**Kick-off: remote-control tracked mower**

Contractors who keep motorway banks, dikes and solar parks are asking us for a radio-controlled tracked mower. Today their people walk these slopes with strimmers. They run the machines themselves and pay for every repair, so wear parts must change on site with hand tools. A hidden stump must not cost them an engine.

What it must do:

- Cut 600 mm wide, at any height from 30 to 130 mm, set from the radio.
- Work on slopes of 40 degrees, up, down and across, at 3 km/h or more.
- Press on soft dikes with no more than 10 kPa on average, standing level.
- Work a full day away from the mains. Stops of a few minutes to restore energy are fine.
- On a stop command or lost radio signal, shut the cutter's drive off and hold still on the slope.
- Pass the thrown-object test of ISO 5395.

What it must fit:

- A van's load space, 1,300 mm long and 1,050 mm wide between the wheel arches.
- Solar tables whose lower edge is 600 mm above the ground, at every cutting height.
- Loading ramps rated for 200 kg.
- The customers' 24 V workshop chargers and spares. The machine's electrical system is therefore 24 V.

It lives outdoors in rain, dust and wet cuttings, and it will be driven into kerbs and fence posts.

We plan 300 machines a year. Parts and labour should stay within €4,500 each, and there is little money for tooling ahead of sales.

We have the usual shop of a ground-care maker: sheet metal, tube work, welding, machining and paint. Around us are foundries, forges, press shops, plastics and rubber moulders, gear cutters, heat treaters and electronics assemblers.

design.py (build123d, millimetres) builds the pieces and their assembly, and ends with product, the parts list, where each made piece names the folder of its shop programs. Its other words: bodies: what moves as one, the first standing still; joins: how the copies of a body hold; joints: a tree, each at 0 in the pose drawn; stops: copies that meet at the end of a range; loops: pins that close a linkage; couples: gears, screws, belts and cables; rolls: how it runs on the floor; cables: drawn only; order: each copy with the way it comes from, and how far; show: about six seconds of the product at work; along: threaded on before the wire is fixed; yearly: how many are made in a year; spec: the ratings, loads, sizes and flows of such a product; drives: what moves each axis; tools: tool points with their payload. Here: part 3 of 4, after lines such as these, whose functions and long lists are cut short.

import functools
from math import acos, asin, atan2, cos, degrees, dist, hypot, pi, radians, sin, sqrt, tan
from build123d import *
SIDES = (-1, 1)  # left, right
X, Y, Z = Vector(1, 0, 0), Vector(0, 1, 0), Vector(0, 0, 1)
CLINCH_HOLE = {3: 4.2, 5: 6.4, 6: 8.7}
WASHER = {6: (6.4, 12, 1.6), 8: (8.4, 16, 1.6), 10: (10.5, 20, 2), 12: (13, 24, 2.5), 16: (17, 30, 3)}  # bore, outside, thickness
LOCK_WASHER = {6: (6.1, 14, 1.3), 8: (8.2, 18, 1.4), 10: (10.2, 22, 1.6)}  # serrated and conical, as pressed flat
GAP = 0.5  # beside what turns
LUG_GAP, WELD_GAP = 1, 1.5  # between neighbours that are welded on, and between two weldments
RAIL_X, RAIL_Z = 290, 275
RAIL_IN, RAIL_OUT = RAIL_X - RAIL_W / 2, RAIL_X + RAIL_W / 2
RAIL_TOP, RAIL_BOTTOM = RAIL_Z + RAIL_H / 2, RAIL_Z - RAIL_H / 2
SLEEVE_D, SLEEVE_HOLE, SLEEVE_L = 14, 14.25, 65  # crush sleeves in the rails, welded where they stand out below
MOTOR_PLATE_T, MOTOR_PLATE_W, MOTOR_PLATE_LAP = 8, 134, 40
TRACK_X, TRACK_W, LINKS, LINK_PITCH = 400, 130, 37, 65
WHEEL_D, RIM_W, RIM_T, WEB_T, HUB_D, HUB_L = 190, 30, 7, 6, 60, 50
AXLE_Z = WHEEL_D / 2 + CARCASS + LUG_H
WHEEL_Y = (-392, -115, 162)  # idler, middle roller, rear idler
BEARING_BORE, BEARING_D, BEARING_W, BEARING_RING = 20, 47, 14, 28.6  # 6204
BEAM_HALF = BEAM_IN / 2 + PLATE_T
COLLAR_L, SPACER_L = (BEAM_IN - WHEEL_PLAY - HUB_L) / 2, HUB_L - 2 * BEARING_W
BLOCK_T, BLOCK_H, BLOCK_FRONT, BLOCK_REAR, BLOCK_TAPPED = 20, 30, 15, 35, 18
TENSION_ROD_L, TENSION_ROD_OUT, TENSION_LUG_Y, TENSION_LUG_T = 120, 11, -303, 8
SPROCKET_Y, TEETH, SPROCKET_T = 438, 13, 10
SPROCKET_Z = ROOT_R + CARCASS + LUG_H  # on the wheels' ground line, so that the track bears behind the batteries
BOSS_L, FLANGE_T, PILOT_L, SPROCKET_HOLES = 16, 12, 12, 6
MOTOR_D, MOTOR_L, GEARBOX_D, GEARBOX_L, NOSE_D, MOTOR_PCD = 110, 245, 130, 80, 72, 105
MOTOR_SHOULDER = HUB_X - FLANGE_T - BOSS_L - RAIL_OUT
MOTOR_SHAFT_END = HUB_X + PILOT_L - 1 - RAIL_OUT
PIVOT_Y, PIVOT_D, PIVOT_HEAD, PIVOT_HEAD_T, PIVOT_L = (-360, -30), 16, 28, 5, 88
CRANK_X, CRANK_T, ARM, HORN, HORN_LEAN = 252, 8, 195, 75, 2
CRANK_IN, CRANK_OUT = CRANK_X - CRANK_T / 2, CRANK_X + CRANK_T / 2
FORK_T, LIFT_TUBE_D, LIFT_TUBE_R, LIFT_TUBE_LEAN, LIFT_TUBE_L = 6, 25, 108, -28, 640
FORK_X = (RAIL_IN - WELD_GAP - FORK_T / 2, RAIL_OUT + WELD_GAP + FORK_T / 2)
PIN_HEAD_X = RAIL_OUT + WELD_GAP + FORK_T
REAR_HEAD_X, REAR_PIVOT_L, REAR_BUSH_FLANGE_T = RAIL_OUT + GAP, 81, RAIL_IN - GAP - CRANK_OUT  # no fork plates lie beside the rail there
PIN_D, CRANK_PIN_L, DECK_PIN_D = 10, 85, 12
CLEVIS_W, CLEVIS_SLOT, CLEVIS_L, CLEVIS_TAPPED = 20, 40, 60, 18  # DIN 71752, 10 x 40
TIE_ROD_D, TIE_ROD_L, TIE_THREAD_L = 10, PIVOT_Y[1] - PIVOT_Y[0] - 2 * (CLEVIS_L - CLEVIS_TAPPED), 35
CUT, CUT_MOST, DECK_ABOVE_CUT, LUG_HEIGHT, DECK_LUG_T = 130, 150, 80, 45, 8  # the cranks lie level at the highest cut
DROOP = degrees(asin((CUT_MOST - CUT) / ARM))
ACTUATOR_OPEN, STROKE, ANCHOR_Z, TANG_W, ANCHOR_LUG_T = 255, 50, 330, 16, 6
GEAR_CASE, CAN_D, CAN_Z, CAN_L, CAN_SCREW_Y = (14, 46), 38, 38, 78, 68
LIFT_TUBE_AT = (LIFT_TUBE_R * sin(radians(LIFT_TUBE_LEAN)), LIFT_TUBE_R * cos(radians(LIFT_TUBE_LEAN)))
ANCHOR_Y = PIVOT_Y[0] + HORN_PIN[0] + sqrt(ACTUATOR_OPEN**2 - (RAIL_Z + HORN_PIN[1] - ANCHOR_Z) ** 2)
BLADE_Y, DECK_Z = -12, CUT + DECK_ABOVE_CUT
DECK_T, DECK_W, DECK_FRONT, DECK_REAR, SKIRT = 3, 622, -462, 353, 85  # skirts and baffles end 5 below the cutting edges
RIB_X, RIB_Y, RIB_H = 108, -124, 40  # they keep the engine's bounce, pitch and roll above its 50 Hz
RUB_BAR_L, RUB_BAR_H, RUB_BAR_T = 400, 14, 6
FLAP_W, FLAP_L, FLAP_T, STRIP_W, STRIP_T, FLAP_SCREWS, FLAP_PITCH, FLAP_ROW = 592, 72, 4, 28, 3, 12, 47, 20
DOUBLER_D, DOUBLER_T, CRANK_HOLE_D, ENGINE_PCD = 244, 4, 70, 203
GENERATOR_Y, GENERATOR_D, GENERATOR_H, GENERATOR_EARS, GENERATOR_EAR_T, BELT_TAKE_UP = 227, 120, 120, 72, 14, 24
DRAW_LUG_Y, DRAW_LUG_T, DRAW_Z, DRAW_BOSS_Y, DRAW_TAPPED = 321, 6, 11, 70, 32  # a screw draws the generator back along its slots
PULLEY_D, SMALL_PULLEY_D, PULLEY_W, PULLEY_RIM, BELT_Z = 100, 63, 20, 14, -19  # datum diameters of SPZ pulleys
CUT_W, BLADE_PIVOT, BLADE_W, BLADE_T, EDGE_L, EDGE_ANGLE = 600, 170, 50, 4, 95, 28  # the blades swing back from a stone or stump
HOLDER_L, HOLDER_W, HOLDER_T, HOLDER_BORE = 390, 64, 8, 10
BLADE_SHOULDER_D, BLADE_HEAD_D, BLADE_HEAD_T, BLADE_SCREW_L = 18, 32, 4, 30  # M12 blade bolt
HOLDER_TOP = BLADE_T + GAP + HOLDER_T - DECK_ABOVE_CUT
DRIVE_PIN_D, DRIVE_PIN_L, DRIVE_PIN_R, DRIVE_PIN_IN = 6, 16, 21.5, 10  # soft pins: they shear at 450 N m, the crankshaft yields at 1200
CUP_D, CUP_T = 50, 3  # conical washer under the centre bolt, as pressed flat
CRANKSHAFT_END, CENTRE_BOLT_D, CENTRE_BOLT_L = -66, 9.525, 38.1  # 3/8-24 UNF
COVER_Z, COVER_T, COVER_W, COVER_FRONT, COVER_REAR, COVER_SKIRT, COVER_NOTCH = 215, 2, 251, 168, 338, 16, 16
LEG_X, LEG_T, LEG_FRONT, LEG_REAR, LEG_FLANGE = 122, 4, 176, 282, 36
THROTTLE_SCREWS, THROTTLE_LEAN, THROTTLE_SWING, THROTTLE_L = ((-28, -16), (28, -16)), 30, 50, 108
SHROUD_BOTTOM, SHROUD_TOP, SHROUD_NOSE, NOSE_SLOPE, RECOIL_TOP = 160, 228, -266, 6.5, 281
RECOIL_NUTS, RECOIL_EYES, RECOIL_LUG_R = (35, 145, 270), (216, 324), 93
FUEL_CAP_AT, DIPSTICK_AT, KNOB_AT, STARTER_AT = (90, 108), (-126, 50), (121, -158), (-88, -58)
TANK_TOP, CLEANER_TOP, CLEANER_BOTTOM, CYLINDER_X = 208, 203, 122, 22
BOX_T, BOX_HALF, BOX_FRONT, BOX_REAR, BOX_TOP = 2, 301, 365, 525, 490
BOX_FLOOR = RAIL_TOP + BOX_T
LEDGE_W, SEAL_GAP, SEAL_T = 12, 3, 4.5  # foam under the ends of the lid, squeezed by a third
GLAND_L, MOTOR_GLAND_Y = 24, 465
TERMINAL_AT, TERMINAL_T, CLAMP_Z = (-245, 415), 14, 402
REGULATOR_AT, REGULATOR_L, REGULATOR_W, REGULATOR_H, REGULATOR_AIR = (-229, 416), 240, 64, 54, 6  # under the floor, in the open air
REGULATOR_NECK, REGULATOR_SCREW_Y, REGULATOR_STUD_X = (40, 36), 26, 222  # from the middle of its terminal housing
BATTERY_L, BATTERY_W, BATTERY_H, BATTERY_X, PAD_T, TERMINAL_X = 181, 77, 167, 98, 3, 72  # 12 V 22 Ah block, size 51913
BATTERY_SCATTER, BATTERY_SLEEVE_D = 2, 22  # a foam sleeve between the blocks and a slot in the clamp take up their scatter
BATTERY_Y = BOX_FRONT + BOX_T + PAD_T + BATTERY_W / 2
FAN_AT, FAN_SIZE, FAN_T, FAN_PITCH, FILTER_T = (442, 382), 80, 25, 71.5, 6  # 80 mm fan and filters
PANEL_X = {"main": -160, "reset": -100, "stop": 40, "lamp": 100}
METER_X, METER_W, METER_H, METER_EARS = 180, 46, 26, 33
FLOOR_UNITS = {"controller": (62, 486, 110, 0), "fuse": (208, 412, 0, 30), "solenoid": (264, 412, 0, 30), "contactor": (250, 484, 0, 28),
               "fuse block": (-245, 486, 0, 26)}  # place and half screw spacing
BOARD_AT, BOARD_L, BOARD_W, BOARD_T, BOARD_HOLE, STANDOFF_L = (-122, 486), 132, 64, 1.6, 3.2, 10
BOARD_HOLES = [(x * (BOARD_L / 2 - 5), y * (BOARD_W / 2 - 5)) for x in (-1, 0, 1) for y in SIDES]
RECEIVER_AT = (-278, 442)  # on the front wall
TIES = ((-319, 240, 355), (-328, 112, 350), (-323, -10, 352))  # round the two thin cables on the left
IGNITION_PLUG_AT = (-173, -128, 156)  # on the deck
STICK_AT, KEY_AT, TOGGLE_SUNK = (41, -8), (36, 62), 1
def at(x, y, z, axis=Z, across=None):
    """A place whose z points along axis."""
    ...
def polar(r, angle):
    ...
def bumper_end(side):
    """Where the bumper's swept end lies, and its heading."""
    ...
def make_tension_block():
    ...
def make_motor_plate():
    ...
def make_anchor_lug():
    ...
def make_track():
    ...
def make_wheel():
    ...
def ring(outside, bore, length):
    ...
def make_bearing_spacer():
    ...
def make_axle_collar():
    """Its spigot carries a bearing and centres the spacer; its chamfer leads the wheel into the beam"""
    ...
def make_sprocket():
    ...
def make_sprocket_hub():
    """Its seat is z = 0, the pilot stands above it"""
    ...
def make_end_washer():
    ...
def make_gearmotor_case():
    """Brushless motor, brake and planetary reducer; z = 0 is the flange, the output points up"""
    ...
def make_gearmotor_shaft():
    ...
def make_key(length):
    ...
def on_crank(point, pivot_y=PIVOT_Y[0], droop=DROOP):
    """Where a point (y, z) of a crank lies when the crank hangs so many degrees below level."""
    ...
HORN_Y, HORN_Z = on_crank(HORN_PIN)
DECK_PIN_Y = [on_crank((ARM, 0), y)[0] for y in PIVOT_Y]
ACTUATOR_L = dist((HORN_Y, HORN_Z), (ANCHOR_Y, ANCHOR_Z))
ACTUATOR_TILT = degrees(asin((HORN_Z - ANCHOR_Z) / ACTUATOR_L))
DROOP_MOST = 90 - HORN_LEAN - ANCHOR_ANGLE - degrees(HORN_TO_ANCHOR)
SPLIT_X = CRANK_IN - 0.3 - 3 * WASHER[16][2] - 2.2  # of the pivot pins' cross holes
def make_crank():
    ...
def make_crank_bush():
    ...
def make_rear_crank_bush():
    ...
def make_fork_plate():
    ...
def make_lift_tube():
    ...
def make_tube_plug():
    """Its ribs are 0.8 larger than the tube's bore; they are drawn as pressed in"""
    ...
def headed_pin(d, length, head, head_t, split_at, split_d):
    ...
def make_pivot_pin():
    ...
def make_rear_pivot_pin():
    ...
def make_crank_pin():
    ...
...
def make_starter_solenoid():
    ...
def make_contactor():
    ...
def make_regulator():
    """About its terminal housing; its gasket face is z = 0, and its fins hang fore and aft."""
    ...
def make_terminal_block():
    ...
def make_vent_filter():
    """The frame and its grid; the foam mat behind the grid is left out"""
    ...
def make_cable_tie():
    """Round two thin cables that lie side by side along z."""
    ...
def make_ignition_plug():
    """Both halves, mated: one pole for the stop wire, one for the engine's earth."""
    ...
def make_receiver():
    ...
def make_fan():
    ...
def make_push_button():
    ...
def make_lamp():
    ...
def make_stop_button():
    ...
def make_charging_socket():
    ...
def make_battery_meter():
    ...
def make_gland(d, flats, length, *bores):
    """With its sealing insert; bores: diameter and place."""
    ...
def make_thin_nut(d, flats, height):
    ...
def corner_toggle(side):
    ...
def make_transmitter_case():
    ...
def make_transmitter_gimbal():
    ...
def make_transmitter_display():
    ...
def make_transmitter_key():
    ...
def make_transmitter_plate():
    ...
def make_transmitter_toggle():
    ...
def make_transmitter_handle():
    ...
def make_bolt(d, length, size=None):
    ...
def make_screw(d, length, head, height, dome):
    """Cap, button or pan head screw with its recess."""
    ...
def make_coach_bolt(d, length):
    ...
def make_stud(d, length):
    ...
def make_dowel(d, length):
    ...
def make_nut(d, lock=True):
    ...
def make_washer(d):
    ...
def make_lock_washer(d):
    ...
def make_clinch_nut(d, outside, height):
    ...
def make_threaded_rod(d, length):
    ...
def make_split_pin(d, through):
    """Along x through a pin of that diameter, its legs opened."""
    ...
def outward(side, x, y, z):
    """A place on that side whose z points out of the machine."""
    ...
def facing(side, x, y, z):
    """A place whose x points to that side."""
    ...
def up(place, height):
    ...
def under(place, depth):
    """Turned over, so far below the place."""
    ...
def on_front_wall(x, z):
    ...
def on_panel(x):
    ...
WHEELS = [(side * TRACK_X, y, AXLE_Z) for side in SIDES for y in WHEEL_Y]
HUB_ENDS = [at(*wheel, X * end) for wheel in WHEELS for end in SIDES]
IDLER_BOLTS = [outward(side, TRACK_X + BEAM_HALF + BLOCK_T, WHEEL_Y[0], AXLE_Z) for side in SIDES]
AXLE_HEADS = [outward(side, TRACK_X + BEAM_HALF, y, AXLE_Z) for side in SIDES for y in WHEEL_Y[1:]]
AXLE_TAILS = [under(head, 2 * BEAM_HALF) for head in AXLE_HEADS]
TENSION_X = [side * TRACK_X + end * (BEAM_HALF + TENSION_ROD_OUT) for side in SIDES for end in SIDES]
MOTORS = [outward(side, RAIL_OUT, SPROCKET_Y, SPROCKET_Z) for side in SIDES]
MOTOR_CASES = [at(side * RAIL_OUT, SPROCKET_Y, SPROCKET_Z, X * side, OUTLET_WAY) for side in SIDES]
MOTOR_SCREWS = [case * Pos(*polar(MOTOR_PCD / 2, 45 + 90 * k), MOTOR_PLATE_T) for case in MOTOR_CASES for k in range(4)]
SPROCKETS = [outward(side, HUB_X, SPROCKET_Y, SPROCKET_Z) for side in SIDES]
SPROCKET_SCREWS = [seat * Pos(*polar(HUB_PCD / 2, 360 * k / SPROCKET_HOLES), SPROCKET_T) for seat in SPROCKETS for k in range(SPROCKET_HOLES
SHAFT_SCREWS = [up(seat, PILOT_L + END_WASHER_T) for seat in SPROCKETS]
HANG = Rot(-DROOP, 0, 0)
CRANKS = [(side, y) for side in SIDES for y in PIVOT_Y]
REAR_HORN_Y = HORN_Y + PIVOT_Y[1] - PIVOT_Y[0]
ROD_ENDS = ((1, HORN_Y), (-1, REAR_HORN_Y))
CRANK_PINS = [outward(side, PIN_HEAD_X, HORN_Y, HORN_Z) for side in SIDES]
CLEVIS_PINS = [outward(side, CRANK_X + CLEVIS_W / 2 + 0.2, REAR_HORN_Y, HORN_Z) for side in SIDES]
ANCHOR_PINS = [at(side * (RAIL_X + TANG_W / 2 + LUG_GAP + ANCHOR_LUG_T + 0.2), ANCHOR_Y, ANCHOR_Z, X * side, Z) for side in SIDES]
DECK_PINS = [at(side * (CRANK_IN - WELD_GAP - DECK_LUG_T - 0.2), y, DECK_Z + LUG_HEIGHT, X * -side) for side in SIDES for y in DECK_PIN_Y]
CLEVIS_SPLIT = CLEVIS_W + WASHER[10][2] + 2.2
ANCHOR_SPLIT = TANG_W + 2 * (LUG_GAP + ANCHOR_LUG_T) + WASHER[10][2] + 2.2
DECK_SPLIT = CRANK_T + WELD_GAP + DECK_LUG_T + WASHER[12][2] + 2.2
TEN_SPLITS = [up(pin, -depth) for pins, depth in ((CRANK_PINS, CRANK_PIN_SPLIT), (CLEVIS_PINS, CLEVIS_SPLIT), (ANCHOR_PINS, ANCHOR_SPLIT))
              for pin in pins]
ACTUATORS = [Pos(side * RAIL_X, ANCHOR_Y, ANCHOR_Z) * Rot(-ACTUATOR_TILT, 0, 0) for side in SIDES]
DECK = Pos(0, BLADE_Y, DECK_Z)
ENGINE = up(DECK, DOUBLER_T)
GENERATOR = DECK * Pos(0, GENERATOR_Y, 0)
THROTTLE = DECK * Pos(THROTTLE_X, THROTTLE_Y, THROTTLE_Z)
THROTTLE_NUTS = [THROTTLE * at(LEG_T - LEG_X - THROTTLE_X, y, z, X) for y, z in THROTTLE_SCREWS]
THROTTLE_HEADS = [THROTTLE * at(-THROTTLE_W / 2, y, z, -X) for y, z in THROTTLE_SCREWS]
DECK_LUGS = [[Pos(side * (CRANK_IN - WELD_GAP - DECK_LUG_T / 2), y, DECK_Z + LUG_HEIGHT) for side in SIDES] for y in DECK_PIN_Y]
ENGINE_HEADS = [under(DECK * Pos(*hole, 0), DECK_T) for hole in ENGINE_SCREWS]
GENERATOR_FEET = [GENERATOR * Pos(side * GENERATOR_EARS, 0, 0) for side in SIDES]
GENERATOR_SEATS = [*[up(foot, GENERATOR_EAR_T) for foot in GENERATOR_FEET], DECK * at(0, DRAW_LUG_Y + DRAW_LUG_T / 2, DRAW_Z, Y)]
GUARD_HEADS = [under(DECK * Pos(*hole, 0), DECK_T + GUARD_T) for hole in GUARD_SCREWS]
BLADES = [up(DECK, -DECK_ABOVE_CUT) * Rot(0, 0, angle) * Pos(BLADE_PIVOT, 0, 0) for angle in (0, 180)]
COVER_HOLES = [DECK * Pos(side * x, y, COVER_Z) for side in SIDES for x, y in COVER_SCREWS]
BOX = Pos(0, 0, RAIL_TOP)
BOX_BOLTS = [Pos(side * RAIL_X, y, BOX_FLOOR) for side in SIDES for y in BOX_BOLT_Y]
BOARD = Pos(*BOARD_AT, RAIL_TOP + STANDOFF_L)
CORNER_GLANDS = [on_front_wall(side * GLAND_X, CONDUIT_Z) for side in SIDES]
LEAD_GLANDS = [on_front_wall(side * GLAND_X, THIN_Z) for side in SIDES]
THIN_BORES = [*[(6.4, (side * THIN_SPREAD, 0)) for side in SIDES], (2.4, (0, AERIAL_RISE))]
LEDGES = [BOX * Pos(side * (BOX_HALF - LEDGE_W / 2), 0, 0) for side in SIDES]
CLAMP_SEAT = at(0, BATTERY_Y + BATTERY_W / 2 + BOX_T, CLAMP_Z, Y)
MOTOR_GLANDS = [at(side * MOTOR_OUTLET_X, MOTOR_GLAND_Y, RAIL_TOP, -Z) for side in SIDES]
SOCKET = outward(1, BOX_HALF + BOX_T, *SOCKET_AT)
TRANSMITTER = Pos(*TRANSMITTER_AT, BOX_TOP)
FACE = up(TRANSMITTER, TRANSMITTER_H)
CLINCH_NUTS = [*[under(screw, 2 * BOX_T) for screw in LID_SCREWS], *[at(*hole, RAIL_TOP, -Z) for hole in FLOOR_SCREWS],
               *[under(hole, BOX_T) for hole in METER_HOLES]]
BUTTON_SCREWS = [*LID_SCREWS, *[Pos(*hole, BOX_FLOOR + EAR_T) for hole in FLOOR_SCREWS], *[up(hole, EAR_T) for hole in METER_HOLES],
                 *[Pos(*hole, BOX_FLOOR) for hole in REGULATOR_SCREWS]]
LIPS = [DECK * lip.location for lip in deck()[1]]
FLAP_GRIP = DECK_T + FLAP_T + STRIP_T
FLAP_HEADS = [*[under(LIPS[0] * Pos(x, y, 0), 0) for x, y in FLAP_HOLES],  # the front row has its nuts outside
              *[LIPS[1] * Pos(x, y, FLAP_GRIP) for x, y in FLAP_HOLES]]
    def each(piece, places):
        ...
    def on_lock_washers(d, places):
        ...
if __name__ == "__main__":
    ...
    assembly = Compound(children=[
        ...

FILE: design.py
        *each(make_motor_plate(), [Pos(side * (RAIL_OUT + MOTOR_PLATE_T / 2), SPROCKET_Y, SPROCKET_Z) for side in SIDES]),  # Motor plate
        *each(make_anchor_lug(), [Pos(side * RAIL_X + end * (TANG_W / 2 + LUG_GAP + ANCHOR_LUG_T / 2), ANCHOR_Y, ANCHOR_Z) for side in SIDES for end in SIDES]),  # Anchor lug

        *each(make_track(), [Pos(side * TRACK_X, 0, 0) for side in SIDES]),  # Track
        *each(make_wheel(), [at(*wheel, X) for wheel in WHEELS]),  # Wheel
        *each(ring(BEARING_D, BEARING_RING + 0.4, BEARING_W), [up(end, SPACER_L / 2) for end in HUB_ENDS]),  # Bearing outer ring
        *each(ring(BEARING_RING, BEARING_BORE, BEARING_W), [up(end, SPACER_L / 2) for end in HUB_ENDS]),  # Bearing inner ring
        *each(make_bearing_spacer(), [up(at(*wheel, X), -SPACER_L / 2) for wheel in WHEELS]),  # Bearing spacer
        *each(make_axle_collar(), [up(end, HUB_L / 2) for end in HUB_ENDS]),  # Axle collar
        *each(make_washer(12), AXLE_HEADS + AXLE_TAILS),  # Axle washer
        *each(make_bolt(12, 130), IDLER_BOLTS),  # Idler bolt
        *each(make_bolt(12, 100), [up(head, WASHER[12][2]) for head in AXLE_HEADS]),  # Axle bolt
        *each(make_nut(12), [*[up(tail, WASHER[12][2]) for tail in AXLE_TAILS], *[under(bolt, 2 * (BEAM_HALF + BLOCK_T)) for bolt in IDLER_BOLTS]]),  # Axle nut
        *each(make_tension_block(), [at(side * TRACK_X + end * (BEAM_HALF + BLOCK_T / 2), WHEEL_Y[0], AXLE_Z, Z * end, X * end) for side in SIDES for end in SIDES]),  # Tension block
        *each(make_threaded_rod(10, TENSION_ROD_L), [at(x, WHEEL_Y[0] + BLOCK_REAR - BLOCK_TAPPED + 3 + TENSION_ROD_L, AXLE_Z, Y) for x in TENSION_X]),  # Tension rod
        *each(make_nut(10, False), [at(x, TENSION_LUG_Y + end * TENSION_LUG_T / 2, AXLE_Z, Y * end, Z) for end in SIDES for x in TENSION_X]),  # Tension nut
        *each(make_nut(10, False), [at(x, WHEEL_Y[0] + BLOCK_REAR, AXLE_Z, Y, Z) for x in TENSION_X]),  # Jam nut

        *each(make_gearmotor_case(), MOTOR_CASES),  # Gearmotor case
        *each(make_gearmotor_shaft(), MOTORS),  # Gearmotor shaft
        *each(make_lock_washer(8), MOTOR_SCREWS),  # Motor washer
        *each(make_bolt(8, 25), on_lock_washers(8, MOTOR_SCREWS)),  # Motor screw
        *each(make_key(32), [up(motor, MOTOR_SHOULDER + 20) for motor in MOTORS]),  # Sprocket key
        *each(make_sprocket_hub(), SPROCKETS),  # Sprocket hub
        *each(make_sprocket(), SPROCKETS),  # Sprocket
        *each(make_lock_washer(8), SPROCKET_SCREWS),  # Sprocket washer
        *each(make_bolt(8, 25), on_lock_washers(8, SPROCKET_SCREWS)),  # Sprocket screw
        *each(make_end_washer(), [up(seat, PILOT_L) for seat in SPROCKETS]),  # End washer
        *each(make_lock_washer(10), SHAFT_SCREWS),  # Shaft washer
        *each(make_bolt(10, 25), on_lock_washers(10, SHAFT_SCREWS)),  # Shaft screw

        *each(make_crank(), [Pos(side * CRANK_X, y, RAIL_Z) * HANG for side, y in CRANKS]),  # Crank
        *each(make_crank_bush(), [outward(side, CRANK_OUT, PIVOT_Y[0], RAIL_Z) for side in SIDES]),  # Crank bush
        *each(make_rear_crank_bush(), [outward(side, CRANK_OUT, PIVOT_Y[1], RAIL_Z) for side in SIDES]),  # Rear crank bush
        *each(make_fork_plate(), [Pos(side * x, PIVOT_Y[0], RAIL_Z) * HANG for side in SIDES for x in FORK_X]),  # Fork plate
        Pos(0, *on_crank(LIFT_TUBE_AT)) * make_lift_tube(),  # Lift tube-1
        *each(make_tube_plug(), [outward(side, LIFT_TUBE_L / 2, *on_crank(LIFT_TUBE_AT)) for side in SIDES]),  # Tube plug
        *each(make_pivot_pin(), [outward(side, PIN_HEAD_X, PIVOT_Y[0], RAIL_Z) for side in SIDES]),  # Pivot pin
        *each(make_rear_pivot_pin(), [outward(side, REAR_HEAD_X, PIVOT_Y[1], RAIL_Z) for side in SIDES]),  # Rear pivot pin
        *each(make_washer(16), [under(outward(side, CRANK_IN, y, RAIL_Z), 0.3 + k * WASHER[16][2]) for k in range(3) for side, y in CRANKS]),  # Pivot washer
        *each(make_split_pin(4, PIVOT_D), [outward(side, SPLIT_X, y, RAIL_Z) for side, y in CRANKS]),  # Large split pin
        *each(make_crank_pin(), CRANK_PINS),  # Crank pin
        *each(headed_pin(PIN_D, 30, 18, 4, CLEVIS_SPLIT, 3.2), CLEVIS_PINS),  # Clevis pin
        *each(headed_pin(PIN_D, 40, 18, 4, ANCHOR_SPLIT, 3.2), ANCHOR_PINS),  # Anchor pin
        *each(headed_pin(DECK_PIN_D, 28, 20, 4, DECK_SPLIT, 3.2), DECK_PINS),  # Deck pin
        *each(make_washer(10), [up(split, 1.8) for split in TEN_SPLITS]),  # Pin washer
        *each(make_washer(12), [up(pin, 1.8 - DECK_SPLIT) for pin in DECK_PINS]),  # Deck pin washer
        *each(make_split_pin(3.2, PIN_D), TEN_SPLITS),  # Split pin
        *each(make_split_pin(3.2, DECK_PIN_D), [up(pin, -DECK_SPLIT) for pin in DECK_PINS]),  # Deck split pin
        *each(make_clevis(), [facing(end, side * CRANK_X, y, HORN_Z) for side in SIDES for end, y in ROD_ENDS]),  # Clevis
        *each(make_tie_rod(), [at(side * CRANK_X, (HORN_Y + REAR_HORN_Y) / 2, HORN_Z, Y) for side in SIDES]),  # Tie rod
        *each(make_nut(10, False), [at(side * CRANK_X, y + end * CLEVIS_L, HORN_Z, Y * end, Z) for side in SIDES for end, y in ROD_ENDS]),  # Tie rod nut
        *each(make_actuator_case(), ACTUATORS),  # Actuator case
        *each(make_actuator_motor(), ACTUATORS),  # Actuator motor
        *each(make_actuator_screw(), [case * Pos(0, -CAN_SCREW_Y, CAN_Z + CAN_D / 2 - 0.5) for case in ACTUATORS]),  # Actuator screw
        *each(make_actuator_end_cap(), ACTUATORS),  # Actuator end cap
        *each(make_actuator_wiper(), ACTUATORS),  # Actuator wiper
        *each(make_actuator_rod(), [case * Pos(0, -ACTUATOR_L, 0) for case in ACTUATORS]),  # Actuator rod

        DECK * make_deck_pan(),  # Deck pan-1
        DECK * make_engine_doubler(),  # Engine doubler-1
        *each(make_baffle(), [DECK * Rot(0, 0, angle) for angle in (180, 0)]),  # Baffle
        *each(make_long_rib(), [DECK * Pos(side * RIB_X, 0, 0) for side in SIDES]),  # Long rib
        DECK * Pos(0, RIB_Y, 0) * make_cross_rib(),  # Cross rib-1
        *each(make_rub_bar(), [DECK * Pos(side * (DECK_W + RUB_BAR_T) / 2, 0, -SKIRT) for side in SIDES]),  # Rub bar
        DECK * Pos(0, DRAW_LUG_Y, 0) * make_draw_lug(),  # Draw lug-1
        *each(make_front_deck_lug(), DECK_LUGS[0]),  # Front deck lug
        *each(make_rear_deck_lug(), DECK_LUGS[1]),  # Rear deck lug
        DECK * make_left_cover_leg(),  # Left cover leg-1
        DECK * make_right_cover_leg(),  # Right cover leg-1
        up(DECK, COVER_Z - COVER_T) * make_generator_cover(),  # Generator cover-1
        *each(make_clinch_nut(6, 11, 4), [under(hole, COVER_T + LEG_T) for hole in COVER_HOLES] + THROTTLE_NUTS),  # Leg nut
        *each(make_lock_washer(6), COVER_HOLES + THROTTLE_HEADS),  # Cover washer
        *each(make_bolt(6, 12), on_lock_washers(6, COVER_HOLES)),  # Cover screw
        *each(make_flap(), [up(lip, DECK_T) for lip in LIPS]),  # Flap
        *each(make_clamp_strip(), [up(lip, DECK_T + FLAP_T) for lip in LIPS]),  # Clamp strip
        *each(make_bolt(6, 20), FLAP_HEADS),  # Flap screw
        *each(make_nut(6), [under(head, FLAP_GRIP) for head in FLAP_HEADS]),  # Flap nut
        THROTTLE * make_throttle_housing(),  # Throttle housing-1
        THROTTLE * Rot(-THROTTLE_LEAN, 0, 0) * make_throttle_lever(),  # Throttle lever-1
        *each(make_screw(6, 40, 10, 6, 0.6), on_lock_washers(6, THROTTLE_HEADS)),  # Throttle screw

        ENGINE * make_engine_block(),  # Engine block-1
        ENGINE * make_crankshaft(),  # Crankshaft-1
        ENGINE * make_engine_shroud(),  # Engine shroud-1
        ENGINE * make_recoil_starter(),  # Recoil starter-1
        *each(make_recoil_nut(), [ENGINE * Pos(*polar(RECOIL_LUG_R + 1, angle), SHROUD_TOP + 4) for angle in RECOIL_NUTS]),  # Recoil nut
        ENGINE * make_starter_grip(),  # Starter grip-1
        ENGINE * make_starter_motor(),  # Starter motor-1
        ENGINE * make_fuel_tank(),  # Fuel tank-1
        ENGINE * Pos(*FUEL_CAP_AT, TANK_TOP + 20) * make_fuel_cap(),  # Fuel cap-1
        ENGINE * Pos(*DIPSTICK_AT, 145) * make_dipstick(),  # Dipstick-1
        ENGINE * make_air_cleaner(),  # Air cleaner-1
        ENGINE * Pos(*KNOB_AT, CLEANER_TOP) * make_cleaner_knob(),  # Air cleaner knob-1
        ENGINE * make_muffler(),  # Muffler-1
        ENGINE * make_governor_plate(),  # Governor plate-1
        *each(make_lock_washer(8), ENGINE_HEADS),  # Deck washer
        *each(make_bolt(8, 25), on_lock_washers(8, ENGINE_HEADS)),  # Engine screw
        GENERATOR * make_generator_stator(),  # Generator stator-1
        GENERATOR * make_generator_rotor(),  # Generator rotor-1
        up(GENERATOR, GENERATOR_H) * make_generator_grille(),  # Generator grille-1
        *each(make_coach_bolt(8, 30), [under(foot, DECK_T) for foot in GENERATOR_FEET]),  # Generator screw
        *each(make_washer(8), GENERATOR_SEATS),  # Generator washer
        *each(make_nut(8), [up(seat, WASHER[8][2]) for seat in GENERATOR_SEATS[:2]]),  # Generator nut
        up(GENERATOR_SEATS[2], WASHER[8][2]) * make_bolt(8, 45),  # Draw screw-1
        up(DECK, CRANKSHAFT_END + 29) * make_key(50),  # Cutter key-1

        up(DECK, BELT_Z) * make_engine_pulley(),  # Engine pulley-1
        up(DECK, BELT_Z) * make_belt(),  # Belt-1
        DECK * make_belt_guard(),  # Belt guard-1
        *each(make_clinch_nut(6, 11, 4), [DECK * Pos(*hole, 0) for hole in GUARD_SCREWS]),  # Guard nut
        *each(make_lock_washer(6), GUARD_HEADS),  # Guard washer
        *each(make_bolt(6, 12), on_lock_washers(6, GUARD_HEADS)),  # Guard screw
        under(DECK, -HOLDER_TOP) * make_blade_hub(),  # Blade hub-1
        *each(make_dowel(DRIVE_PIN_D, DRIVE_PIN_L), [DECK * Pos(*pin, HOLDER_TOP + DRIVE_PIN_IN - DRIVE_PIN_L) for pin in DRIVE_PINS]),  # Drive pin
        up(DECK, HOLDER_TOP - HOLDER_T) * make_blade_holder(),  # Blade holder-1
        under(DECK, HOLDER_T - HOLDER_TOP) * ring(CUP_D, HOLDER_BORE, CUP_T),  # Centre washer-1
        under(DECK, HOLDER_T - HOLDER_TOP + CUP_T) * make_bolt(CENTRE_BOLT_D, CENTRE_BOLT_L, (14.3, 6)),  # Centre bolt-1
        *each(make_blade(), BLADES),  # Blade
        *each(make_blade_screw(), [under(blade, 0) for blade in BLADES]),  # Blade screw
        *each(make_nut(12), [up(blade, BLADE_T + GAP + HOLDER_T) for blade in BLADES]),  # Blade nut

        BOX * make_box_body(),  # Box body-1
        Pos(-BOX_HALF - BOX_T / 2, 0, RAIL_TOP) * make_left_box_side(),  # Left box side-1
        Pos(BOX_HALF + BOX_T / 2, 0, RAIL_TOP) * make_right_box_side(),  # Right box side-1
        *each(make_lid_ledge(), LEDGES),  # Lid ledge
        *each(make_lid_seal(), LEDGES),  # Lid seal
        BOX * make_box_lid(),  # Box lid-1
        *each(make_bolt(8, 80), BOX_BOLTS),  # Box screw
        *each(make_washer(8), [under(bolt, BOX_T + SLEEVE_L) for bolt in BOX_BOLTS]),  # Box washer
        *each(make_nut(8), [under(bolt, BOX_T + SLEEVE_L + WASHER[8][2]) for bolt in BOX_BOLTS]),  # Box nut
        *each(make_clinch_nut(5, 8.7, 2), CLINCH_NUTS),  # Clinch nut
        *each(make_screw(5, 10, 9.5, 2.75, 2.4), BUTTON_SCREWS),  # Button screw
        *each(ring(CLINCH_HOLE[3], 3, STANDOFF_L), [BOARD * Pos(*hole, -STANDOFF_L) for hole in BOARD_HOLES]),  # Standoff
        BOARD * make_control_board(),  # Control board-1
        *each(make_screw(3, 6, 5.6, 2.4, 1.4), [BOARD * Pos(*hole, BOARD_T) for hole in BOARD_HOLES]),  # Board screw
        Pos(*FLOOR_UNITS["controller"][:2], BOX_FLOOR) * make_drive_controller(),  # Drive controller-1
        Pos(*FLOOR_UNITS["fuse"][:2], BOX_FLOOR) * make_fuse_holder(),  # Main fuse-1
        Pos(*FLOOR_UNITS["solenoid"][:2], BOX_FLOOR) * make_starter_solenoid(),  # Starter solenoid-1
        Pos(*FLOOR_UNITS["contactor"][:2], BOX_FLOOR) * make_contactor(),  # Contactor-1
        Pos(*FLOOR_UNITS["fuse block"][:2], BOX_FLOOR) * make_fuse_block(),  # Fuse block-1
        under(on_front_wall(*RECEIVER_AT), BOX_T) * make_receiver(),  # Receiver-1
        Pos(*REGULATOR_AT, RAIL_TOP) * make_regulator(),  # Regulator-1
        at(*REGULATOR_STUD, BOX_FLOOR, -Z) * make_stud(6, 20),  # Regulator stud-1
        under(on_front_wall(*TERMINAL_AT), BOX_T) * make_terminal_block(),  # Terminal block-1
        under(on_front_wall(*TERMINAL_AT), BOX_T + TERMINAL_T) * make_bolt(6, 30),  # Terminal screw-1
        Pos(0, BOX_FRONT + BOX_T, CLAMP_Z) * make_battery_pad(),  # Battery pad-1
        *each(make_battery(), [Pos(side * BATTERY_X, BATTERY_Y, BOX_FLOOR) for side in SIDES]),  # Battery
        Pos(0, BATTERY_Y + BATTERY_W / 2, CLAMP_Z) * make_battery_clamp(),  # Battery clamp-1
        at(0, BATTERY_Y - BATTERY_W / 2, CLAMP_Z, Y) * ring(BATTERY_SLEEVE_D, 6, BATTERY_W),  # Battery spacer-1
        CLAMP_SEAT * make_washer(6),  # Clamp washer-1
        up(CLAMP_SEAT, WASHER[6][2]) * make_bolt(6, 100),  # Clamp screw-1
        *each(make_nut(6), [on_front_wall(*TERMINAL_AT), on_front_wall(0, CLAMP_Z), at(*REGULATOR_STUD, RAIL_TOP - REGULATOR_AIR - 2, -Z)]),  # Lock nut
        *each(make_vent_filter(), [at(side * BOX_HALF, *FAN_AT, X * -side) for side in SIDES]),  # Vent filter
        at(FILTER_T - BOX_HALF, *FAN_AT, X) * make_fan(),  # Fan-1
        *each(make_screw(4, 40, 8, 3.1, 1.8), [outward(-1, BOX_HALF + BOX_T, *hole) for hole in FAN_SCREWS]),  # Fan screw
        *each(make_screw(4, 16, 8, 3.1, 1.8), [outward(1, BOX_HALF + BOX_T, *hole) for hole in FAN_SCREWS]),  # Filter screw
        *each(make_nut(4), [at(side * (BOX_HALF - grip), *hole, X * -side) for side, grip in zip(SIDES, (FILTER_T + FAN_T, FILTER_T)) for hole in FAN_SCREWS]),  # Fan nut
        CORNER_GLANDS[0] * make_gland(32, 34, GLAND_L, (16.4, (0, 0))),  # Left corner gland-1
        CORNER_GLANDS[1] * make_gland(32, 34, GLAND_L, (13.4, (0, 0))),  # Right corner gland-1
        LEAD_GLANDS[0] * make_gland(25, 28, GLAND_L, *THIN_BORES),  # Left lead gland-1
        LEAD_GLANDS[1] * make_gland(16, 20, GLAND_L, (6.4, (0, 0))),  # Right lead gland-1
        under(LEAD_GLANDS[0], BOX_T) * make_thin_nut(25, 30, 4),  # Left lead gland nut-1
        under(LEAD_GLANDS[1], BOX_T) * make_thin_nut(16, 20, 4),  # Right lead gland nut-1
        *each(make_cable_tie(), [at(*tie, Y) for tie in TIES]),  # Cable tie
        DECK * at(*IGNITION_PLUG_AT, X) * make_ignition_plug(),  # Ignition plug-1
        *each(make_thin_nut(32, 36, 4), [under(gland, BOX_T) for gland in CORNER_GLANDS]),  # Corner gland nut
        *each(make_gland(20, 24, GLAND_L, (12.4, (0, 0))), MOTOR_GLANDS),  # Motor gland
        *each(make_thin_nut(20, 24, 4), [under(gland, BOX_T) for gland in MOTOR_GLANDS]),  # Motor gland nut
        on_panel(PANEL_X["main"]) * make_push_button(),  # Main switch-1
        on_panel(PANEL_X["reset"]) * make_push_button(),  # Overvoltage switch-1
        on_panel(PANEL_X["stop"]) * make_stop_button(),  # Stop button-1
        on_panel(PANEL_X["lamp"]) * make_lamp(),  # Fault lamp-1
        on_panel(METER_X) * make_battery_meter(),  # Battery meter-1
        SOCKET * make_charging_socket(),  # Charging socket-1
        *each(make_thin_nut(22, 26, 4), [*[under(on_panel(x), BOX_T) for x in PANEL_X.values()], under(SOCKET, BOX_T)]),  # Panel nut

        TRANSMITTER * make_transmitter_case(),  # Transmitter case-1
        TRANSMITTER * make_transmitter_handle(),  # Transmitter handle-1
        *each(make_transmitter_gimbal(), [FACE * Pos(side * STICK_AT[0], STICK_AT[1], 0) for side in SIDES]),  # Transmitter stick
        FACE * Pos(0, KEY_AT[1] - 4, 0) * make_transmitter_display(),  # Transmitter display-1
        *each(make_transmitter_key(), [FACE * Pos(side * KEY_AT[0], KEY_AT[1] - 4 + 12 * k, 0) for side in SIDES for k in (-1, 0, 1)]),  # Transmitter key
        FACE * make_transmitter_plate(),  # Transmitter dial plate-1
        *each(make_transmitter_toggle(), [place for side in SIDES for place in (FACE * Pos(side * 44, -44, -TOGGLE_SUNK), TRANSMITTER * corner_toggle(side))]),  # Transmitter toggle
    ])


# ---------------------------------------------------------------- product

NAMES = ("left", "right")
PAINT, ZINC, YELLOW_ZINC, ALLOY = "#17181a paint", "zinc steel", "#b9a254 paint", "aluminium"
DARK, BLACK = "#404043 plastic", "black plastic"
ENGINE_NAME = "Loncin 224 cc vertical-shaft petrol engine, 4.4 kW, recoil and 24 V electric start"
GEARMOTOR_NAME = "brushless gear motor 24 V 800 W 3000 rpm, 45:1, 3 kN radial load, with spring brake and Hall sensors"
BEARING_NAME = "sealed ball bearing 6204-2RS C3"
ACTUATOR_NAME = "linear actuator 24 V 60 W, 1500 N, 50 stroke, self-locking, with limit switches"
GENERATOR_NAME = "three-phase permanent-magnet generator 28 V 1500 W with SPZ 63 pulley"
RADIO_NAME = "2.4 GHz seven-channel radio transmitter with four AA cells, 300 m"
THROTTLE_NAME = "throttle control with friction lever"


def some(name, *numbers):
    return [f"{name}-{n}" for n in numbers]


def run(name, last, first=1):
    return some(name, *range(first, last + 1))


def made(name, material, finish, **more):
    return {name: {"folder": name.lower().replace(" ", "_"), "material": material, "finish": finish, **more}}


def thread(male, d, pitch, start, end):
    return {"male": male, "d": d, "pitch": pitch, "from": list(start), "to": list(end)}


def unit(name, finish, material, grams, *threads, **more):
    return {"bought": name, "finish": finish, "material": material, "grams": grams, **({"threads": list(threads)} if threads else {}),
            **more}


def standard(size, *names, finish=ZINC):
    return {name: {"bought": size, "finish": finish} for name in names}


def lock_washers(d, *names):
    bore, outside, t = LOCK_WASHER[d]
    return {name: unit(f"serrated lock washer NF E 25-511 M{d}, {bore} x {outside} x {t}", ZINC, "steel",
                       round(0.0062 * (outside**2 - bore**2) * t, 1)) for name in names}


S235, C45, CRMO, FREE, DC01 = "mild steel S235", "steel C45", "alloy steel 42CrMo4", "free-cutting steel 11SMnPb30", "steel DC01"
PAINTED = ["Rail", "Crush sleeve", "Cross tube", "Rail cap", "Bumper", "Bumper cap", "Side plate", "Gusset", "Track beam", "Tension lug",
           "Motor plate", "Anchor lug", "Crank", "Fork plate", "Lift tube", "Deck pan", "Engine doubler", "Front deck lug", "Rear deck lug",
           "Left cover leg", "Right cover leg", "Baffle", "Long rib", "Cross rib", "Rub bar", "Draw lug"]
PANEL_THREAD = thread(True, 22, 1, (0, 0, 0), (0, 0, -16))
pieces = {
    **{name: piece for each_name in PAINTED for name, piece in made(each_name, S235, PAINT).items()},
    **made("Box body", DC01, PAINT), **made("Left box side", DC01, PAINT), **made("Right box side", DC01, PAINT),
    **made("Box lid", DC01, PAINT), **made("Lid ledge", DC01, PAINT),
    **made("Generator cover", DC01, PAINT), **made("Belt guard", DC01, PAINT),
    **made("Battery clamp", DC01, ZINC), **made("Clamp strip", S235, "#3a4443 paint"),
    **made("Flap", "rubber", "#1d4a42 rubber"), **made("Battery pad", "rubber", "black rubber"),
    **made("Wheel", "cast iron", PAINT),
    **made("Bearing spacer", FREE, "steel"), **made("Axle collar", FREE, ZINC), **made("Tension block", S235, ZINC),
    **made("Sprocket", CRMO, PAINT), **made("Sprocket hub", C45, "blackened steel"), **made("End washer", CRMO, "blackened steel"),
    **made("Crank bush", "phosphor bronze", "bronze"), **made("Rear crank bush", "phosphor bronze", "bronze"),
    **made("Pivot pin", C45, ZINC), **made("Rear pivot pin", C45, ZINC),
    **made("Crank pin", CRMO, ZINC),  # bar as sold, quenched and tempered to about 30 HRC
    **made("Tie rod", C45, ZINC, threads=[thread(True, 10, 1.5, (0, 0, end * TIE_ROD_L / 2), (0, 0, end * (TIE_ROD_L / 2 - TIE_THREAD_L)))
                                          for end in SIDES]),
    **made("Engine pulley", C45, "blackened steel"), **made("Blade hub", C45, "blackened steel"),
    **made("Blade holder", "structural steel S355", PAINT),
    **made("Blade", CRMO, "blackened steel"),
    **made("Control board", "FR4", "green plastic"),

    "Track": unit(f"rubber track {TRACK_W} x {LINK_PITCH} x {LINKS} with steel cords and links", "#3d3d40 rubber", "rubber", 10500),
    "Bearing outer ring": unit(BEARING_NAME, "steel", "steel", 72),
    "Bearing inner ring": unit(BEARING_NAME, "steel", "steel", 34),
    "Gearmotor case": unit(GEARMOTOR_NAME, "#26282c paint", ALLOY, 6300,
                           *[thread(False, 8, 1.25, (*polar(MOTOR_PCD / 2, 45 + 90 * k), 0), (*polar(MOTOR_PCD / 2, 45 + 90 * k), -18))
                             for k in range(4)]),
    "Gearmotor shaft": unit(GEARMOTOR_NAME, "steel", "steel", 740,
                            thread(False, 10, 1.5, (0, 0, MOTOR_SHAFT_END), (0, 0, MOTOR_SHAFT_END - 25))),
    "Sprocket key": unit("parallel key DIN 6885 A 8x7x32", "steel", "steel", 13),
    "Cutter key": unit("parallel key DIN 6885 A 8x7x50", "steel", "steel", 21),
    "Actuator case": unit(ACTUATOR_NAME, ALLOY, ALLOY, 520),
    "Actuator motor": unit(ACTUATOR_NAME, "#464e54 paint", "steel", 380),
    "Actuator screw": unit(ACTUATOR_NAME, ZINC, "steel", 0.3),
    "Actuator end cap": unit(ACTUATOR_NAME, ALLOY, ALLOY, 25),
    "Actuator wiper": unit(ACTUATOR_NAME, DARK, "PA6", 8),
    "Actuator rod": unit(ACTUATOR_NAME, "#d9d6cc paint", ALLOY, 110),
    "Tube plug": unit("ribbed tube plug 25 x 2.5", BLACK, "LDPE", 3),
    "Clevis": unit("clevis DIN 71752 G10x40 M10", YELLOW_ZINC, "steel", 105, thread(False, 10, 1.5, (0, CLEVIS_L, 0), (0, CLEVIS_SLOT, 0))),
    "Clevis pin": unit("clevis pin ISO 2341 B 10x30", ZINC, "steel", 26),
    "Anchor pin": unit("clevis pin ISO 2341 B 10x40", ZINC, "steel", 32),
    "Deck pin": unit("clevis pin ISO 2341 B 12x28", ZINC, "steel", 34),
    "Large split pin": unit("split pin ISO 1234 4x28", ZINC, "steel", 3, set=True),
    "Split pin": unit("split pin ISO 1234 3.2x20", ZINC, "steel", 1.2, set=True),
    "Deck split pin": unit("split pin ISO 1234 3.2x22", ZINC, "steel", 1.3, set=True),
    # Flywheel, piston and the generator's magnets are not drawn; their mass is counted in block and stator
    "Engine block": unit(ENGINE_NAME, "#b4b2ad paint", ALLOY, 11000,
                         *[thread(False, 8, 1.25, (*hole, 0), (*hole, 22)) for hole in ENGINE_SCREWS]),
    "Crankshaft": unit(ENGINE_NAME, "steel", "steel", 1150,
                       thread(False, CENTRE_BOLT_D, 1.058, (0, 0, CRANKSHAFT_END - DOUBLER_T), (0, 0, CRANKSHAFT_END - DOUBLER_T + 35))),
    "Engine shroud": unit(ENGINE_NAME, DARK, "PP", 450),
    "Recoil starter": unit(ENGINE_NAME, DARK, "PA6", 480),
    "Recoil nut": unit(ENGINE_NAME, ZINC, "steel", 3),
    "Starter grip": unit(ENGINE_NAME, "#4c4f55 plastic", "PP", 30),
    "Starter motor": unit(ENGINE_NAME, PAINT, "steel", 950),
    "Fuel tank": unit(ENGINE_NAME, "#2a2a2c plastic", "HDPE", 1400),
    "Fuel cap": unit(ENGINE_NAME, "#333335 plastic", "HDPE", 35),
    "Dipstick": unit(ENGINE_NAME, "#333335 plastic", "PA6", 25),
    "Air cleaner": unit(ENGINE_NAME, "#48484a plastic", "PP", 380),
    "Air cleaner knob": unit(ENGINE_NAME, DARK, "PA6", 12),
    "Muffler": unit(ENGINE_NAME, "#2c2c2e paint", "steel", 850),
    "Governor plate": unit(ENGINE_NAME, ZINC, "steel", 150),
    "Generator stator": unit(GENERATOR_NAME, ALLOY, "steel", 3650,
                             thread(False, 8, 1.25, (0, DRAW_BOSS_Y, DRAW_Z), (0, DRAW_BOSS_Y - DRAW_TAPPED, DRAW_Z))),
    "Generator grille": unit(GENERATOR_NAME, BLACK, "PA6", 50),
    "Generator screw": unit("coach bolt DIN 603 M8x30", ZINC, "steel", 19, thread(True, 8, 1.25, (0, 0, -8), (0, 0, -30))),
    "Generator rotor": unit(GENERATOR_NAME, "steel", "steel", 500),
    "Belt": unit("V-belt SPZ 710", "black rubber", "rubber", 50),
    "Centre bolt": unit("blade bolt 3/8-24 UNF x 1 1/2, grade 8, with locking patch", YELLOW_ZINC, "steel", 29,
                        thread(True, CENTRE_BOLT_D, 1.058, (0, 0, 0), (0, 0, -CENTRE_BOLT_L))),
    "Centre washer": unit(f"conical blade washer {HOLDER_BORE} x {CUP_D} x {CUP_T}", YELLOW_ZINC, "spring steel", 44),
    "Blade screw": unit(f"shouldered blade bolt M12x{BLADE_SCREW_L}, class 10.9", "blackened steel", "steel", 52,
                        thread(True, 12, 1.75, (0, 0, -BLADE_T - GAP - HOLDER_T + 2), (0, 0, -BLADE_SCREW_L))),
    "Throttle housing": unit(THROTTLE_NAME, "#4a4c52 plastic", "PA6", 90),
    "Throttle lever": unit(THROTTLE_NAME, "#4a4c52 plastic", "PA6", 45),
    "Battery": unit("AGM starter battery 12 V 22 Ah, size 51913, for alternator charging", BLACK, "ABS", 6200),
    "Battery spacer": unit(f"EPDM foam sleeve 6 x {BATTERY_SLEEVE_D} x {BATTERY_W}", "black rubber", "foam", 4),
    "Lid seal": unit(f"self-adhesive EPDM foam tape {LEDGE_W} x {SEAL_T}", "black rubber", "foam", 2),
    "Drive controller": unit("dual brushless motor controller 24 V, 2 x 45 A, 90 A peak, with brake outputs", ALLOY, ALLOY, 850),
    "Main fuse": unit("bolt-in MIDI fuse 175 A 32 V in its holder", BLACK, "PA6", 50),
    "Fuse block": unit("two-way blade fuse block 32 V with a 15 A and a 10 A fuse", BLACK, "PA6", 35),
    "Starter solenoid": unit("starter solenoid 24 V 100 A", YELLOW_ZINC, "steel", 220),
    "Contactor": unit("sealed contactor 24 V 200 A with coil economiser", BLACK, "PA6", 400),
    "Regulator": unit("potted three-phase rectifier-regulator 28.4 V 55 A, finned, with overtemperature cutback", PAINT, ALLOY, 1150,
                      *[thread(False, 5, 0.8, (0, side * REGULATOR_SCREW_Y, 0), (0, side * REGULATOR_SCREW_Y, -12)) for side in SIDES]),
    "Terminal block": unit("two-way terminal block 450 V 24 A", BLACK, "PA6", 18),
    "Vent filter": unit("fan filter 80 x 80 with foam mat, IP54", BLACK, "ABS", 14),
    "Cable tie": unit("cable tie 3.6 x 100", BLACK, "PA6", 0.4),
    "Ignition plug": unit("two-pole moulded inline plug with latch, for the engine's stop circuit", BLACK, "PVC", 3),
    "Receiver": unit("2.4 GHz receiver 5 V with serial output and failsafe", BLACK, "ABS", 12),
    "Fan": unit("fan 80 x 80 x 25, 24 V 2 W", BLACK, "PBT-GF30", 85),
    "Main switch": unit("latching push switch 22 mm, 24 V 15 A", "stainless steel", "steel", 35, PANEL_THREAD),
    "Overvoltage switch": unit("push button 22 mm, 24 V 3 A", "green plastic", "PA6", 25, PANEL_THREAD),
    "Stop button": unit("emergency stop mushroom switch 22 mm, 24 V 10 A, one normally closed and one normally open contact", "red plastic", "PA6", 50, PANEL_THREAD),
    "Fault lamp": unit("signal lamp 22 mm, 24 V 0.5 W", "red plastic", "PC", 18, PANEL_THREAD),
    "Charging socket": unit("charging socket 22 mm, 30 V 10 A", ZINC, "zinc", 30, PANEL_THREAD),
    "Battery meter": unit("battery meter 24 V", BLACK, "ABS", 30),
    "Panel nut": unit("panel nut M22x1", BLACK, "PA6", 2, thread(False, 22, 1, (0, 0, 0), (0, 0, 4))),
    **{name: unit(f"{kind} gland M{d}x1.5, black-plated brass", PAINT, "brass", 2 * d, thread(True, d, 1.5, (0, 0, 0), (0, 0, -8)))
       for name, kind, d in (("Left corner gland", "conduit", 32), ("Right corner gland", "conduit", 32), ("Motor gland", "cable", 20),
                             ("Left lead gland", "three-hole cable", 25), ("Right lead gland", "cable", 16))},
    **{name: unit(f"lock nut M{d}x1.5", "brass", "brass", d // 3, thread(False, d, 1.5, (0, 0, 0), (0, 0, 4)))
       for name, d in (("Corner gland nut", 32), ("Motor gland nut", 20), ("Left lead gland nut", 25), ("Right lead gland nut", 16))},
    "Transmitter case": unit(RADIO_NAME, "#e6e8ec plastic", "ABS", 420),
    "Transmitter handle": unit(RADIO_NAME, "chrome", "steel", 24),
    "Transmitter stick": unit(RADIO_NAME, BLACK, "ABS", 20),
    "Transmitter display": unit(RADIO_NAME, "#77756a plastic", "glass", 10),
    "Transmitter key": unit(RADIO_NAME, "#6cbfe0 plastic", "ABS", 1),
    "Transmitter dial plate": unit(RADIO_NAME, "#3a3f48 plastic", "ABS", 6),
    "Transmitter toggle": unit(RADIO_NAME, "chrome", "steel", 3),

    # Screws are class 8.8. The button, board and draw screws come with a locking patch.
    **standard("ISO4017 M12x130", "Idler bolt"), **standard("ISO4017 M12x100", "Axle bolt"), **standard("ISO4017 M10x25", "Shaft screw"),
    **standard("ISO4017 M8x25", "Motor screw", "Sprocket screw", "Engine screw"), **standard("ISO4017 M8x45", "Draw screw"),
    **standard("ISO4017 M8x80", "Box screw"), **standard("ISO4017 M6x12", "Cover screw", "Guard screw"),
    **standard("ISO4017 M6x20", "Flap screw", finish=YELLOW_ZINC), **standard("ISO7040 M6", "Flap nut", finish=YELLOW_ZINC),
    **standard("ISO4017 M6x30", "Terminal screw"), **standard("ISO4017 M6x100", "Clamp screw"),
    **standard("ISO4762 M6x40", "Throttle screw"), **standard("STUD M6x20", "Regulator stud"),
    **standard("ISO7380 M5x10", "Button screw", finish="blackened steel"), **standard("ISO7045 M4x40", "Fan screw"),
    **standard("ISO7045 M4x16", "Filter screw"), **standard("ISO7045 M3x6", "Board screw"),
    **standard(f"ISO2338 {DRIVE_PIN_D}x{DRIVE_PIN_L}", "Drive pin", finish="steel"),
    **standard(f"ROD M10x{TENSION_ROD_L}", "Tension rod"), **standard("ISO4032 M10", "Tension nut", "Jam nut", "Tie rod nut"),
    **standard("ISO7040 M12", "Axle nut", "Blade nut"), **standard("ISO7040 M8", "Box nut", "Generator nut"),
    **standard("ISO7040 M6", "Lock nut"), **standard("ISO10511 M4", "Fan nut"),
    **standard("ISO7089 M16", "Pivot washer"), **standard("ISO7089 M12", "Axle washer", "Deck pin washer"),
    **standard("ISO7089 M10", "Pin washer"), **standard("ISO7089 M8", "Box washer", "Generator washer"),
    **standard("ISO7089 M6", "Clamp washer"),
    **lock_washers(10, "Shaft washer"), **lock_washers(6, "Cover washer", "Guard washer"),
    **lock_washers(8, "Motor washer", "Sprocket washer", "Deck washer"),
    **standard("CLINCH M6", "Leg nut", "Guard nut"), **standard("CLINCH M5", "Clinch nut"),
    **standard(f"STANDOFF M3x{STANDOFF_L}", "Standoff"),
}

ENGINE_PARTS = [*[f"{name}-1" for name in ("Engine block", "Engine shroud", "Recoil starter", "Starter grip", "Starter motor", "Fuel tank",
                                           "Fuel cap", "Dipstick", "Air cleaner", "Air cleaner knob", "Muffler", "Governor plate")],
                *run("Recoil nut", 3)]
RADIO_PARTS = [*[f"Transmitter {name}-1" for name in ("case", "handle", "display", "dial plate")], *run("Transmitter stick", 2),
               *run("Transmitter key", 6), *run("Transmitter toggle", 4)]
ACTUATOR_PARTS = [[f"Actuator {name}-{k}" for name in ("case", "motor", "screw", "end cap", "wiper")] for k in (1, 2)]
WHEEL_NAMES = [f"{side} {name}" for side in NAMES for name in ("idler", "roller", "rear idler")]
DECK_WELDED = ["Engine doubler-1", *run("Front deck lug", 2), *run("Rear deck lug", 2), "Left cover leg-1", "Right cover leg-1",
               *run("Baffle", 2), *run("Long rib", 2), "Cross rib-1", *run("Rub bar", 2), "Draw lug-1"]
BLADE_NAMES = ("first blade", "second blade")
CRANK_BUSHES = [f"{name}-{k}" for k in (1, 2) for name in ("Crank bush", "Rear crank bush")]
PIVOT_PINS = [f"{name}-{k}" for k in (1, 2) for name in ("Pivot pin", "Rear pivot pin")]
DECK_PIN_PARTS = [[f"{name}-{k}" for name in ("Deck pin", "Deck pin washer", "Deck split pin")] for k in range(1, 5)]

bodies = {
    "frame": ["Rail-1"],
    **{f"{side} sprocket": [*[f"{name}-{k}" for name in ("Sprocket", "Sprocket hub", "Gearmotor shaft", "Sprocket key", "End washer",
                                                         "Shaft washer", "Shaft screw")],
                            *run("Sprocket washer", 6 * k, 6 * k - 5), *run("Sprocket screw", 6 * k, 6 * k - 5)]
       for k, side in enumerate(NAMES, 1)},
    **{name: [f"Wheel-{k}", *some("Bearing outer ring", 2 * k - 1, 2 * k)] for k, name in enumerate(WHEEL_NAMES, 1)},
    "front cranks": ["Lift tube-1", *run("Tube plug", 2), *run("Fork plate", 4), *some("Crank", 1, 3), *run("Crank bush", 2),
                     *run("Crank pin", 2), *run("Pin washer", 2), *run("Split pin", 2)],
    **{f"{side} rear crank": [f"Crank-{2 * k}", f"Rear crank bush-{k}", *DECK_PIN_PARTS[2 * k - 1]] for k, side in enumerate(NAMES, 1)},
    **{f"{side} tie rod": [f"Tie rod-{k}", *some("Clevis", 2 * k - 1, 2 * k), *some("Tie rod nut", 2 * k - 1, 2 * k), f"Clevis pin-{k}",
                           f"Pin washer-{k + 2}", f"Split pin-{k + 2}"]
       for k, side in enumerate(NAMES, 1)},
    **{f"{side} actuator": parts for side, parts in zip(NAMES, ACTUATOR_PARTS)},
    **{f"{side} push rod": [f"Actuator rod-{k}"] for k, side in enumerate(NAMES, 1)},
    "deck": ["Deck pan-1", *DECK_WELDED, *DECK_PIN_PARTS[0], *DECK_PIN_PARTS[2], *ENGINE_PARTS, *run("Engine screw", 3),
             *run("Deck washer", 3), "Ignition plug-1", "Generator stator-1", "Generator grille-1", *run("Generator screw", 2),
             *run("Generator washer", 3), *run("Generator nut", 2), "Draw screw-1", "Belt-1",
             "Belt guard-1", *run("Guard nut", 4), *run("Guard washer", 4), *run("Guard screw", 4),
             "Generator cover-1", *run("Leg nut", 6), *run("Cover washer", 6), *run("Cover screw", 4),
             "Throttle housing-1", *run("Throttle screw", 2),
             *run("Flap", 2), *run("Clamp strip", 2), *run("Flap screw", 2 * FLAP_SCREWS), *run("Flap nut", 2 * FLAP_SCREWS)],
    "cutter": ["Crankshaft-1", "Cutter key-1", "Engine pulley-1", "Blade hub-1", *run("Drive pin", 2), "Blade holder-1", "Centre washer-1",
               "Centre bolt-1", *run("Blade screw", 2), *run("Blade nut", 2)],
    **{name: [f"Blade-{k}"] for k, name in enumerate(BLADE_NAMES, 1)},
    "generator rotor": ["Generator rotor-1"],
    "throttle lever": ["Throttle lever-1"],
}

joins = [  # welds are MIG fillets
    *[[a, b, "weld"] for k in (1, 2) for a, b in (
        (f"Rail-{k}", "Cross tube-1"), (f"Rail-{k}", f"Rail cap-{k}"), (f"Rail-{k}", f"Rail cap-{k + 2}"), (f"Rail cap-{k}", "Bumper-1"),
        ("Bumper-1", f"Bumper cap-{k}"),
        (f"Rail-{k}", f"Side plate-{k}"), (f"Side plate-{k}", f"Track beam-{k}"), (f"Rail-{k}", f"Motor plate-{k}"))],
    *[[f"{on}-{(k + 1) // 2}", f"{name}-{k}", "weld"]
      for on, name in (("Side plate", "Gusset"), ("Track beam", "Tension lug"), ("Rail", "Anchor lug"), ("Rail", "Crush sleeve"))
      for k in range(1, 5)],
    *[["Lift tube-1", name, "weld"] for name in run("Fork plate", 4)],
    *[["Lift tube-1", name, "press"] for name in run("Tube plug", 2)],
    *[["Deck pan-1", name, "weld"] for name in DECK_WELDED],
    *[[rib_name, name, "weld"] for rib_name in run("Long rib", 2) for name in (*run("Baffle", 2), "Cross rib-1")],
    *[join for k, side in enumerate(("Left box side-1", "Right box side-1"), 1) for join in (
        ["Box body-1", side, "weld"], [side, f"Lid ledge-{k}", "weld"], [f"Lid seal-{k}", f"Lid ledge-{k}", "glue"])],
    *[[f"Bearing outer ring-{k}", f"Wheel-{(k + 1) // 2}", "press"] for k in range(1, 13)],
    *[[bush, f"Crank-{k}", "press"] for k, bush in enumerate(CRANK_BUSHES, 1)],
    *[[name, "Blade hub-1", "press"] for name in run("Drive pin", 2)],
    *[[f"Leg nut-{k}", "Right cover leg-1" if k in (3, 4) else "Left cover leg-1", "press"] for k in range(1, 7)],
    *[[f"Clinch nut-{k}", "Box body-1" if k <= 15 else "Box lid-1", "press"] for k in range(1, 18)],
    *[[name, "Deck pan-1", "press"] for name in run("Guard nut", 4)],
    *[[name, "Box body-1", "press"] for name in (*run("Standoff", 6), "Regulator stud-1")],
    ["Receiver-1", "Box body-1", "glue"],  # double-sided foam tape
    ["Transmitter case-1", "Box lid-1", "rests"],  # laid down there; at work it is in the operator's hands and doesn't ride along
]

PUSH = (0, -cos(radians(ACTUATOR_TILT)), sin(radians(ACTUATOR_TILT)))


def hinge(name, on, moves, place, axis=X, **more):
    return {"name": name, "type": "hinge", "on": on, "moves": moves, "at": list(place), "axis": list(axis), **more}


LIFT_RANGE = [DROOP - DROOP_MOST, DROOP]
joints = [
    *[hinge(f"{name} track", "frame", f"{name} sprocket", (side * TRACK_X, SPROCKET_Y, SPROCKET_Z)) for side, name in zip(SIDES, NAMES)],
    *[hinge(name, "frame", name, wheel) for name, wheel in zip(WHEEL_NAMES, WHEELS)],
    hinge("lift", "frame", "front cranks", (0, PIVOT_Y[0], RAIL_Z), range=LIFT_RANGE),
    hinge("deck pins", "front cranks", "deck", (0, DECK_PIN_Y[0], DECK_Z + LUG_HEIGHT)),
    *[joint for side, name in zip(SIDES, NAMES) for joint in (
        hinge(f"{name} rear pivot", "frame", f"{name} rear crank", (side * CRANK_X, PIVOT_Y[1], RAIL_Z)),
        hinge(f"{name} clevis", "front cranks", f"{name} tie rod", (side * CRANK_X, HORN_Y, HORN_Z)),
        hinge(f"{name} anchor", "frame", f"{name} actuator", (side * RAIL_X, ANCHOR_Y, ANCHOR_Z)),
        {"name": f"{name} stroke", "type": "slide", "on": f"{name} actuator", "moves": f"{name} push rod",
         "at": [side * RAIL_X, HORN_Y, HORN_Z], "axis": PUSH})],
    hinge("blade", "deck", "cutter", (0, BLADE_Y, DECK_Z), -Z),
    *[hinge(name, "cutter", name, blade.position, Z, slack=True) for name, blade in zip(BLADE_NAMES, BLADES)],
    hinge("generator", "deck", "generator rotor", (0, BLADE_Y + GENERATOR_Y, DECK_Z), -Z),
    hinge("throttle", "deck", "throttle lever", THROTTLE.position, range=[0, THROTTLE_SWING],
          holds_by=["Throttle housing-1", "Throttle lever-1"]),
]

loops = [{"between": between, "at": place, "axis": [1, 0, 0]} for side, name in zip(SIDES, NAMES) for between, place in (
    ([f"{name} rear crank", f"{name} tie rod"], [side * CRANK_X, REAR_HORN_Y, HORN_Z]),
    ([f"{name} push rod", "front cranks"], [side * RAIL_X, HORN_Y, HORN_Z]))]
loops += [{"between": ["deck", f"{name} rear crank"], "type": "slot", "along": [0, 1, 0],
           "at": [side * CRANK_X, DECK_PIN_Y[1], DECK_Z + LUG_HEIGHT], "axis": [1, 0, 0]}
          for side, name in zip(SIDES, NAMES)]


def put(names, way=None, travel=60, **more):
    return {"put": [names] if isinstance(names, str) else list(names), **({"from": list(way), "travel": travel} if way is not None else {}),
            **more}


def group(name, *steps):
    return {"group": name, "steps": list(steps)}


def weld_frame():
    yield put("Cross tube-1")
    yield put("Rail-1", -X)
    yield put("Rail-2", X)
    yield put(run("Crush sleeve", 4), Z, 70)
    yield put(some("Rail cap", 1, 2), -Y)
    yield put(some("Rail cap", 3, 4), Y)
    yield put("Bumper-1", -Y)
    yield put(some("Anchor lug", 1, 3), Z)
    yield put(some("Anchor lug", 2, 4), Z)
    for k, side in enumerate(SIDES, 1):
        yield put(f"Bumper cap-{k}", bumper_end(side)[1], 30)
        yield put(f"Motor plate-{k}", X * side)
        yield put(f"Side plate-{k}", -Z)
        yield put(f"Track beam-{k}", -Z)
        yield put(some("Gusset", 2 * k - 1, 2 * k), X * side)
        yield put(f"Tension lug-{2 * k - 1}", -X, 25)
        yield put(f"Tension lug-{2 * k}", X, 25)
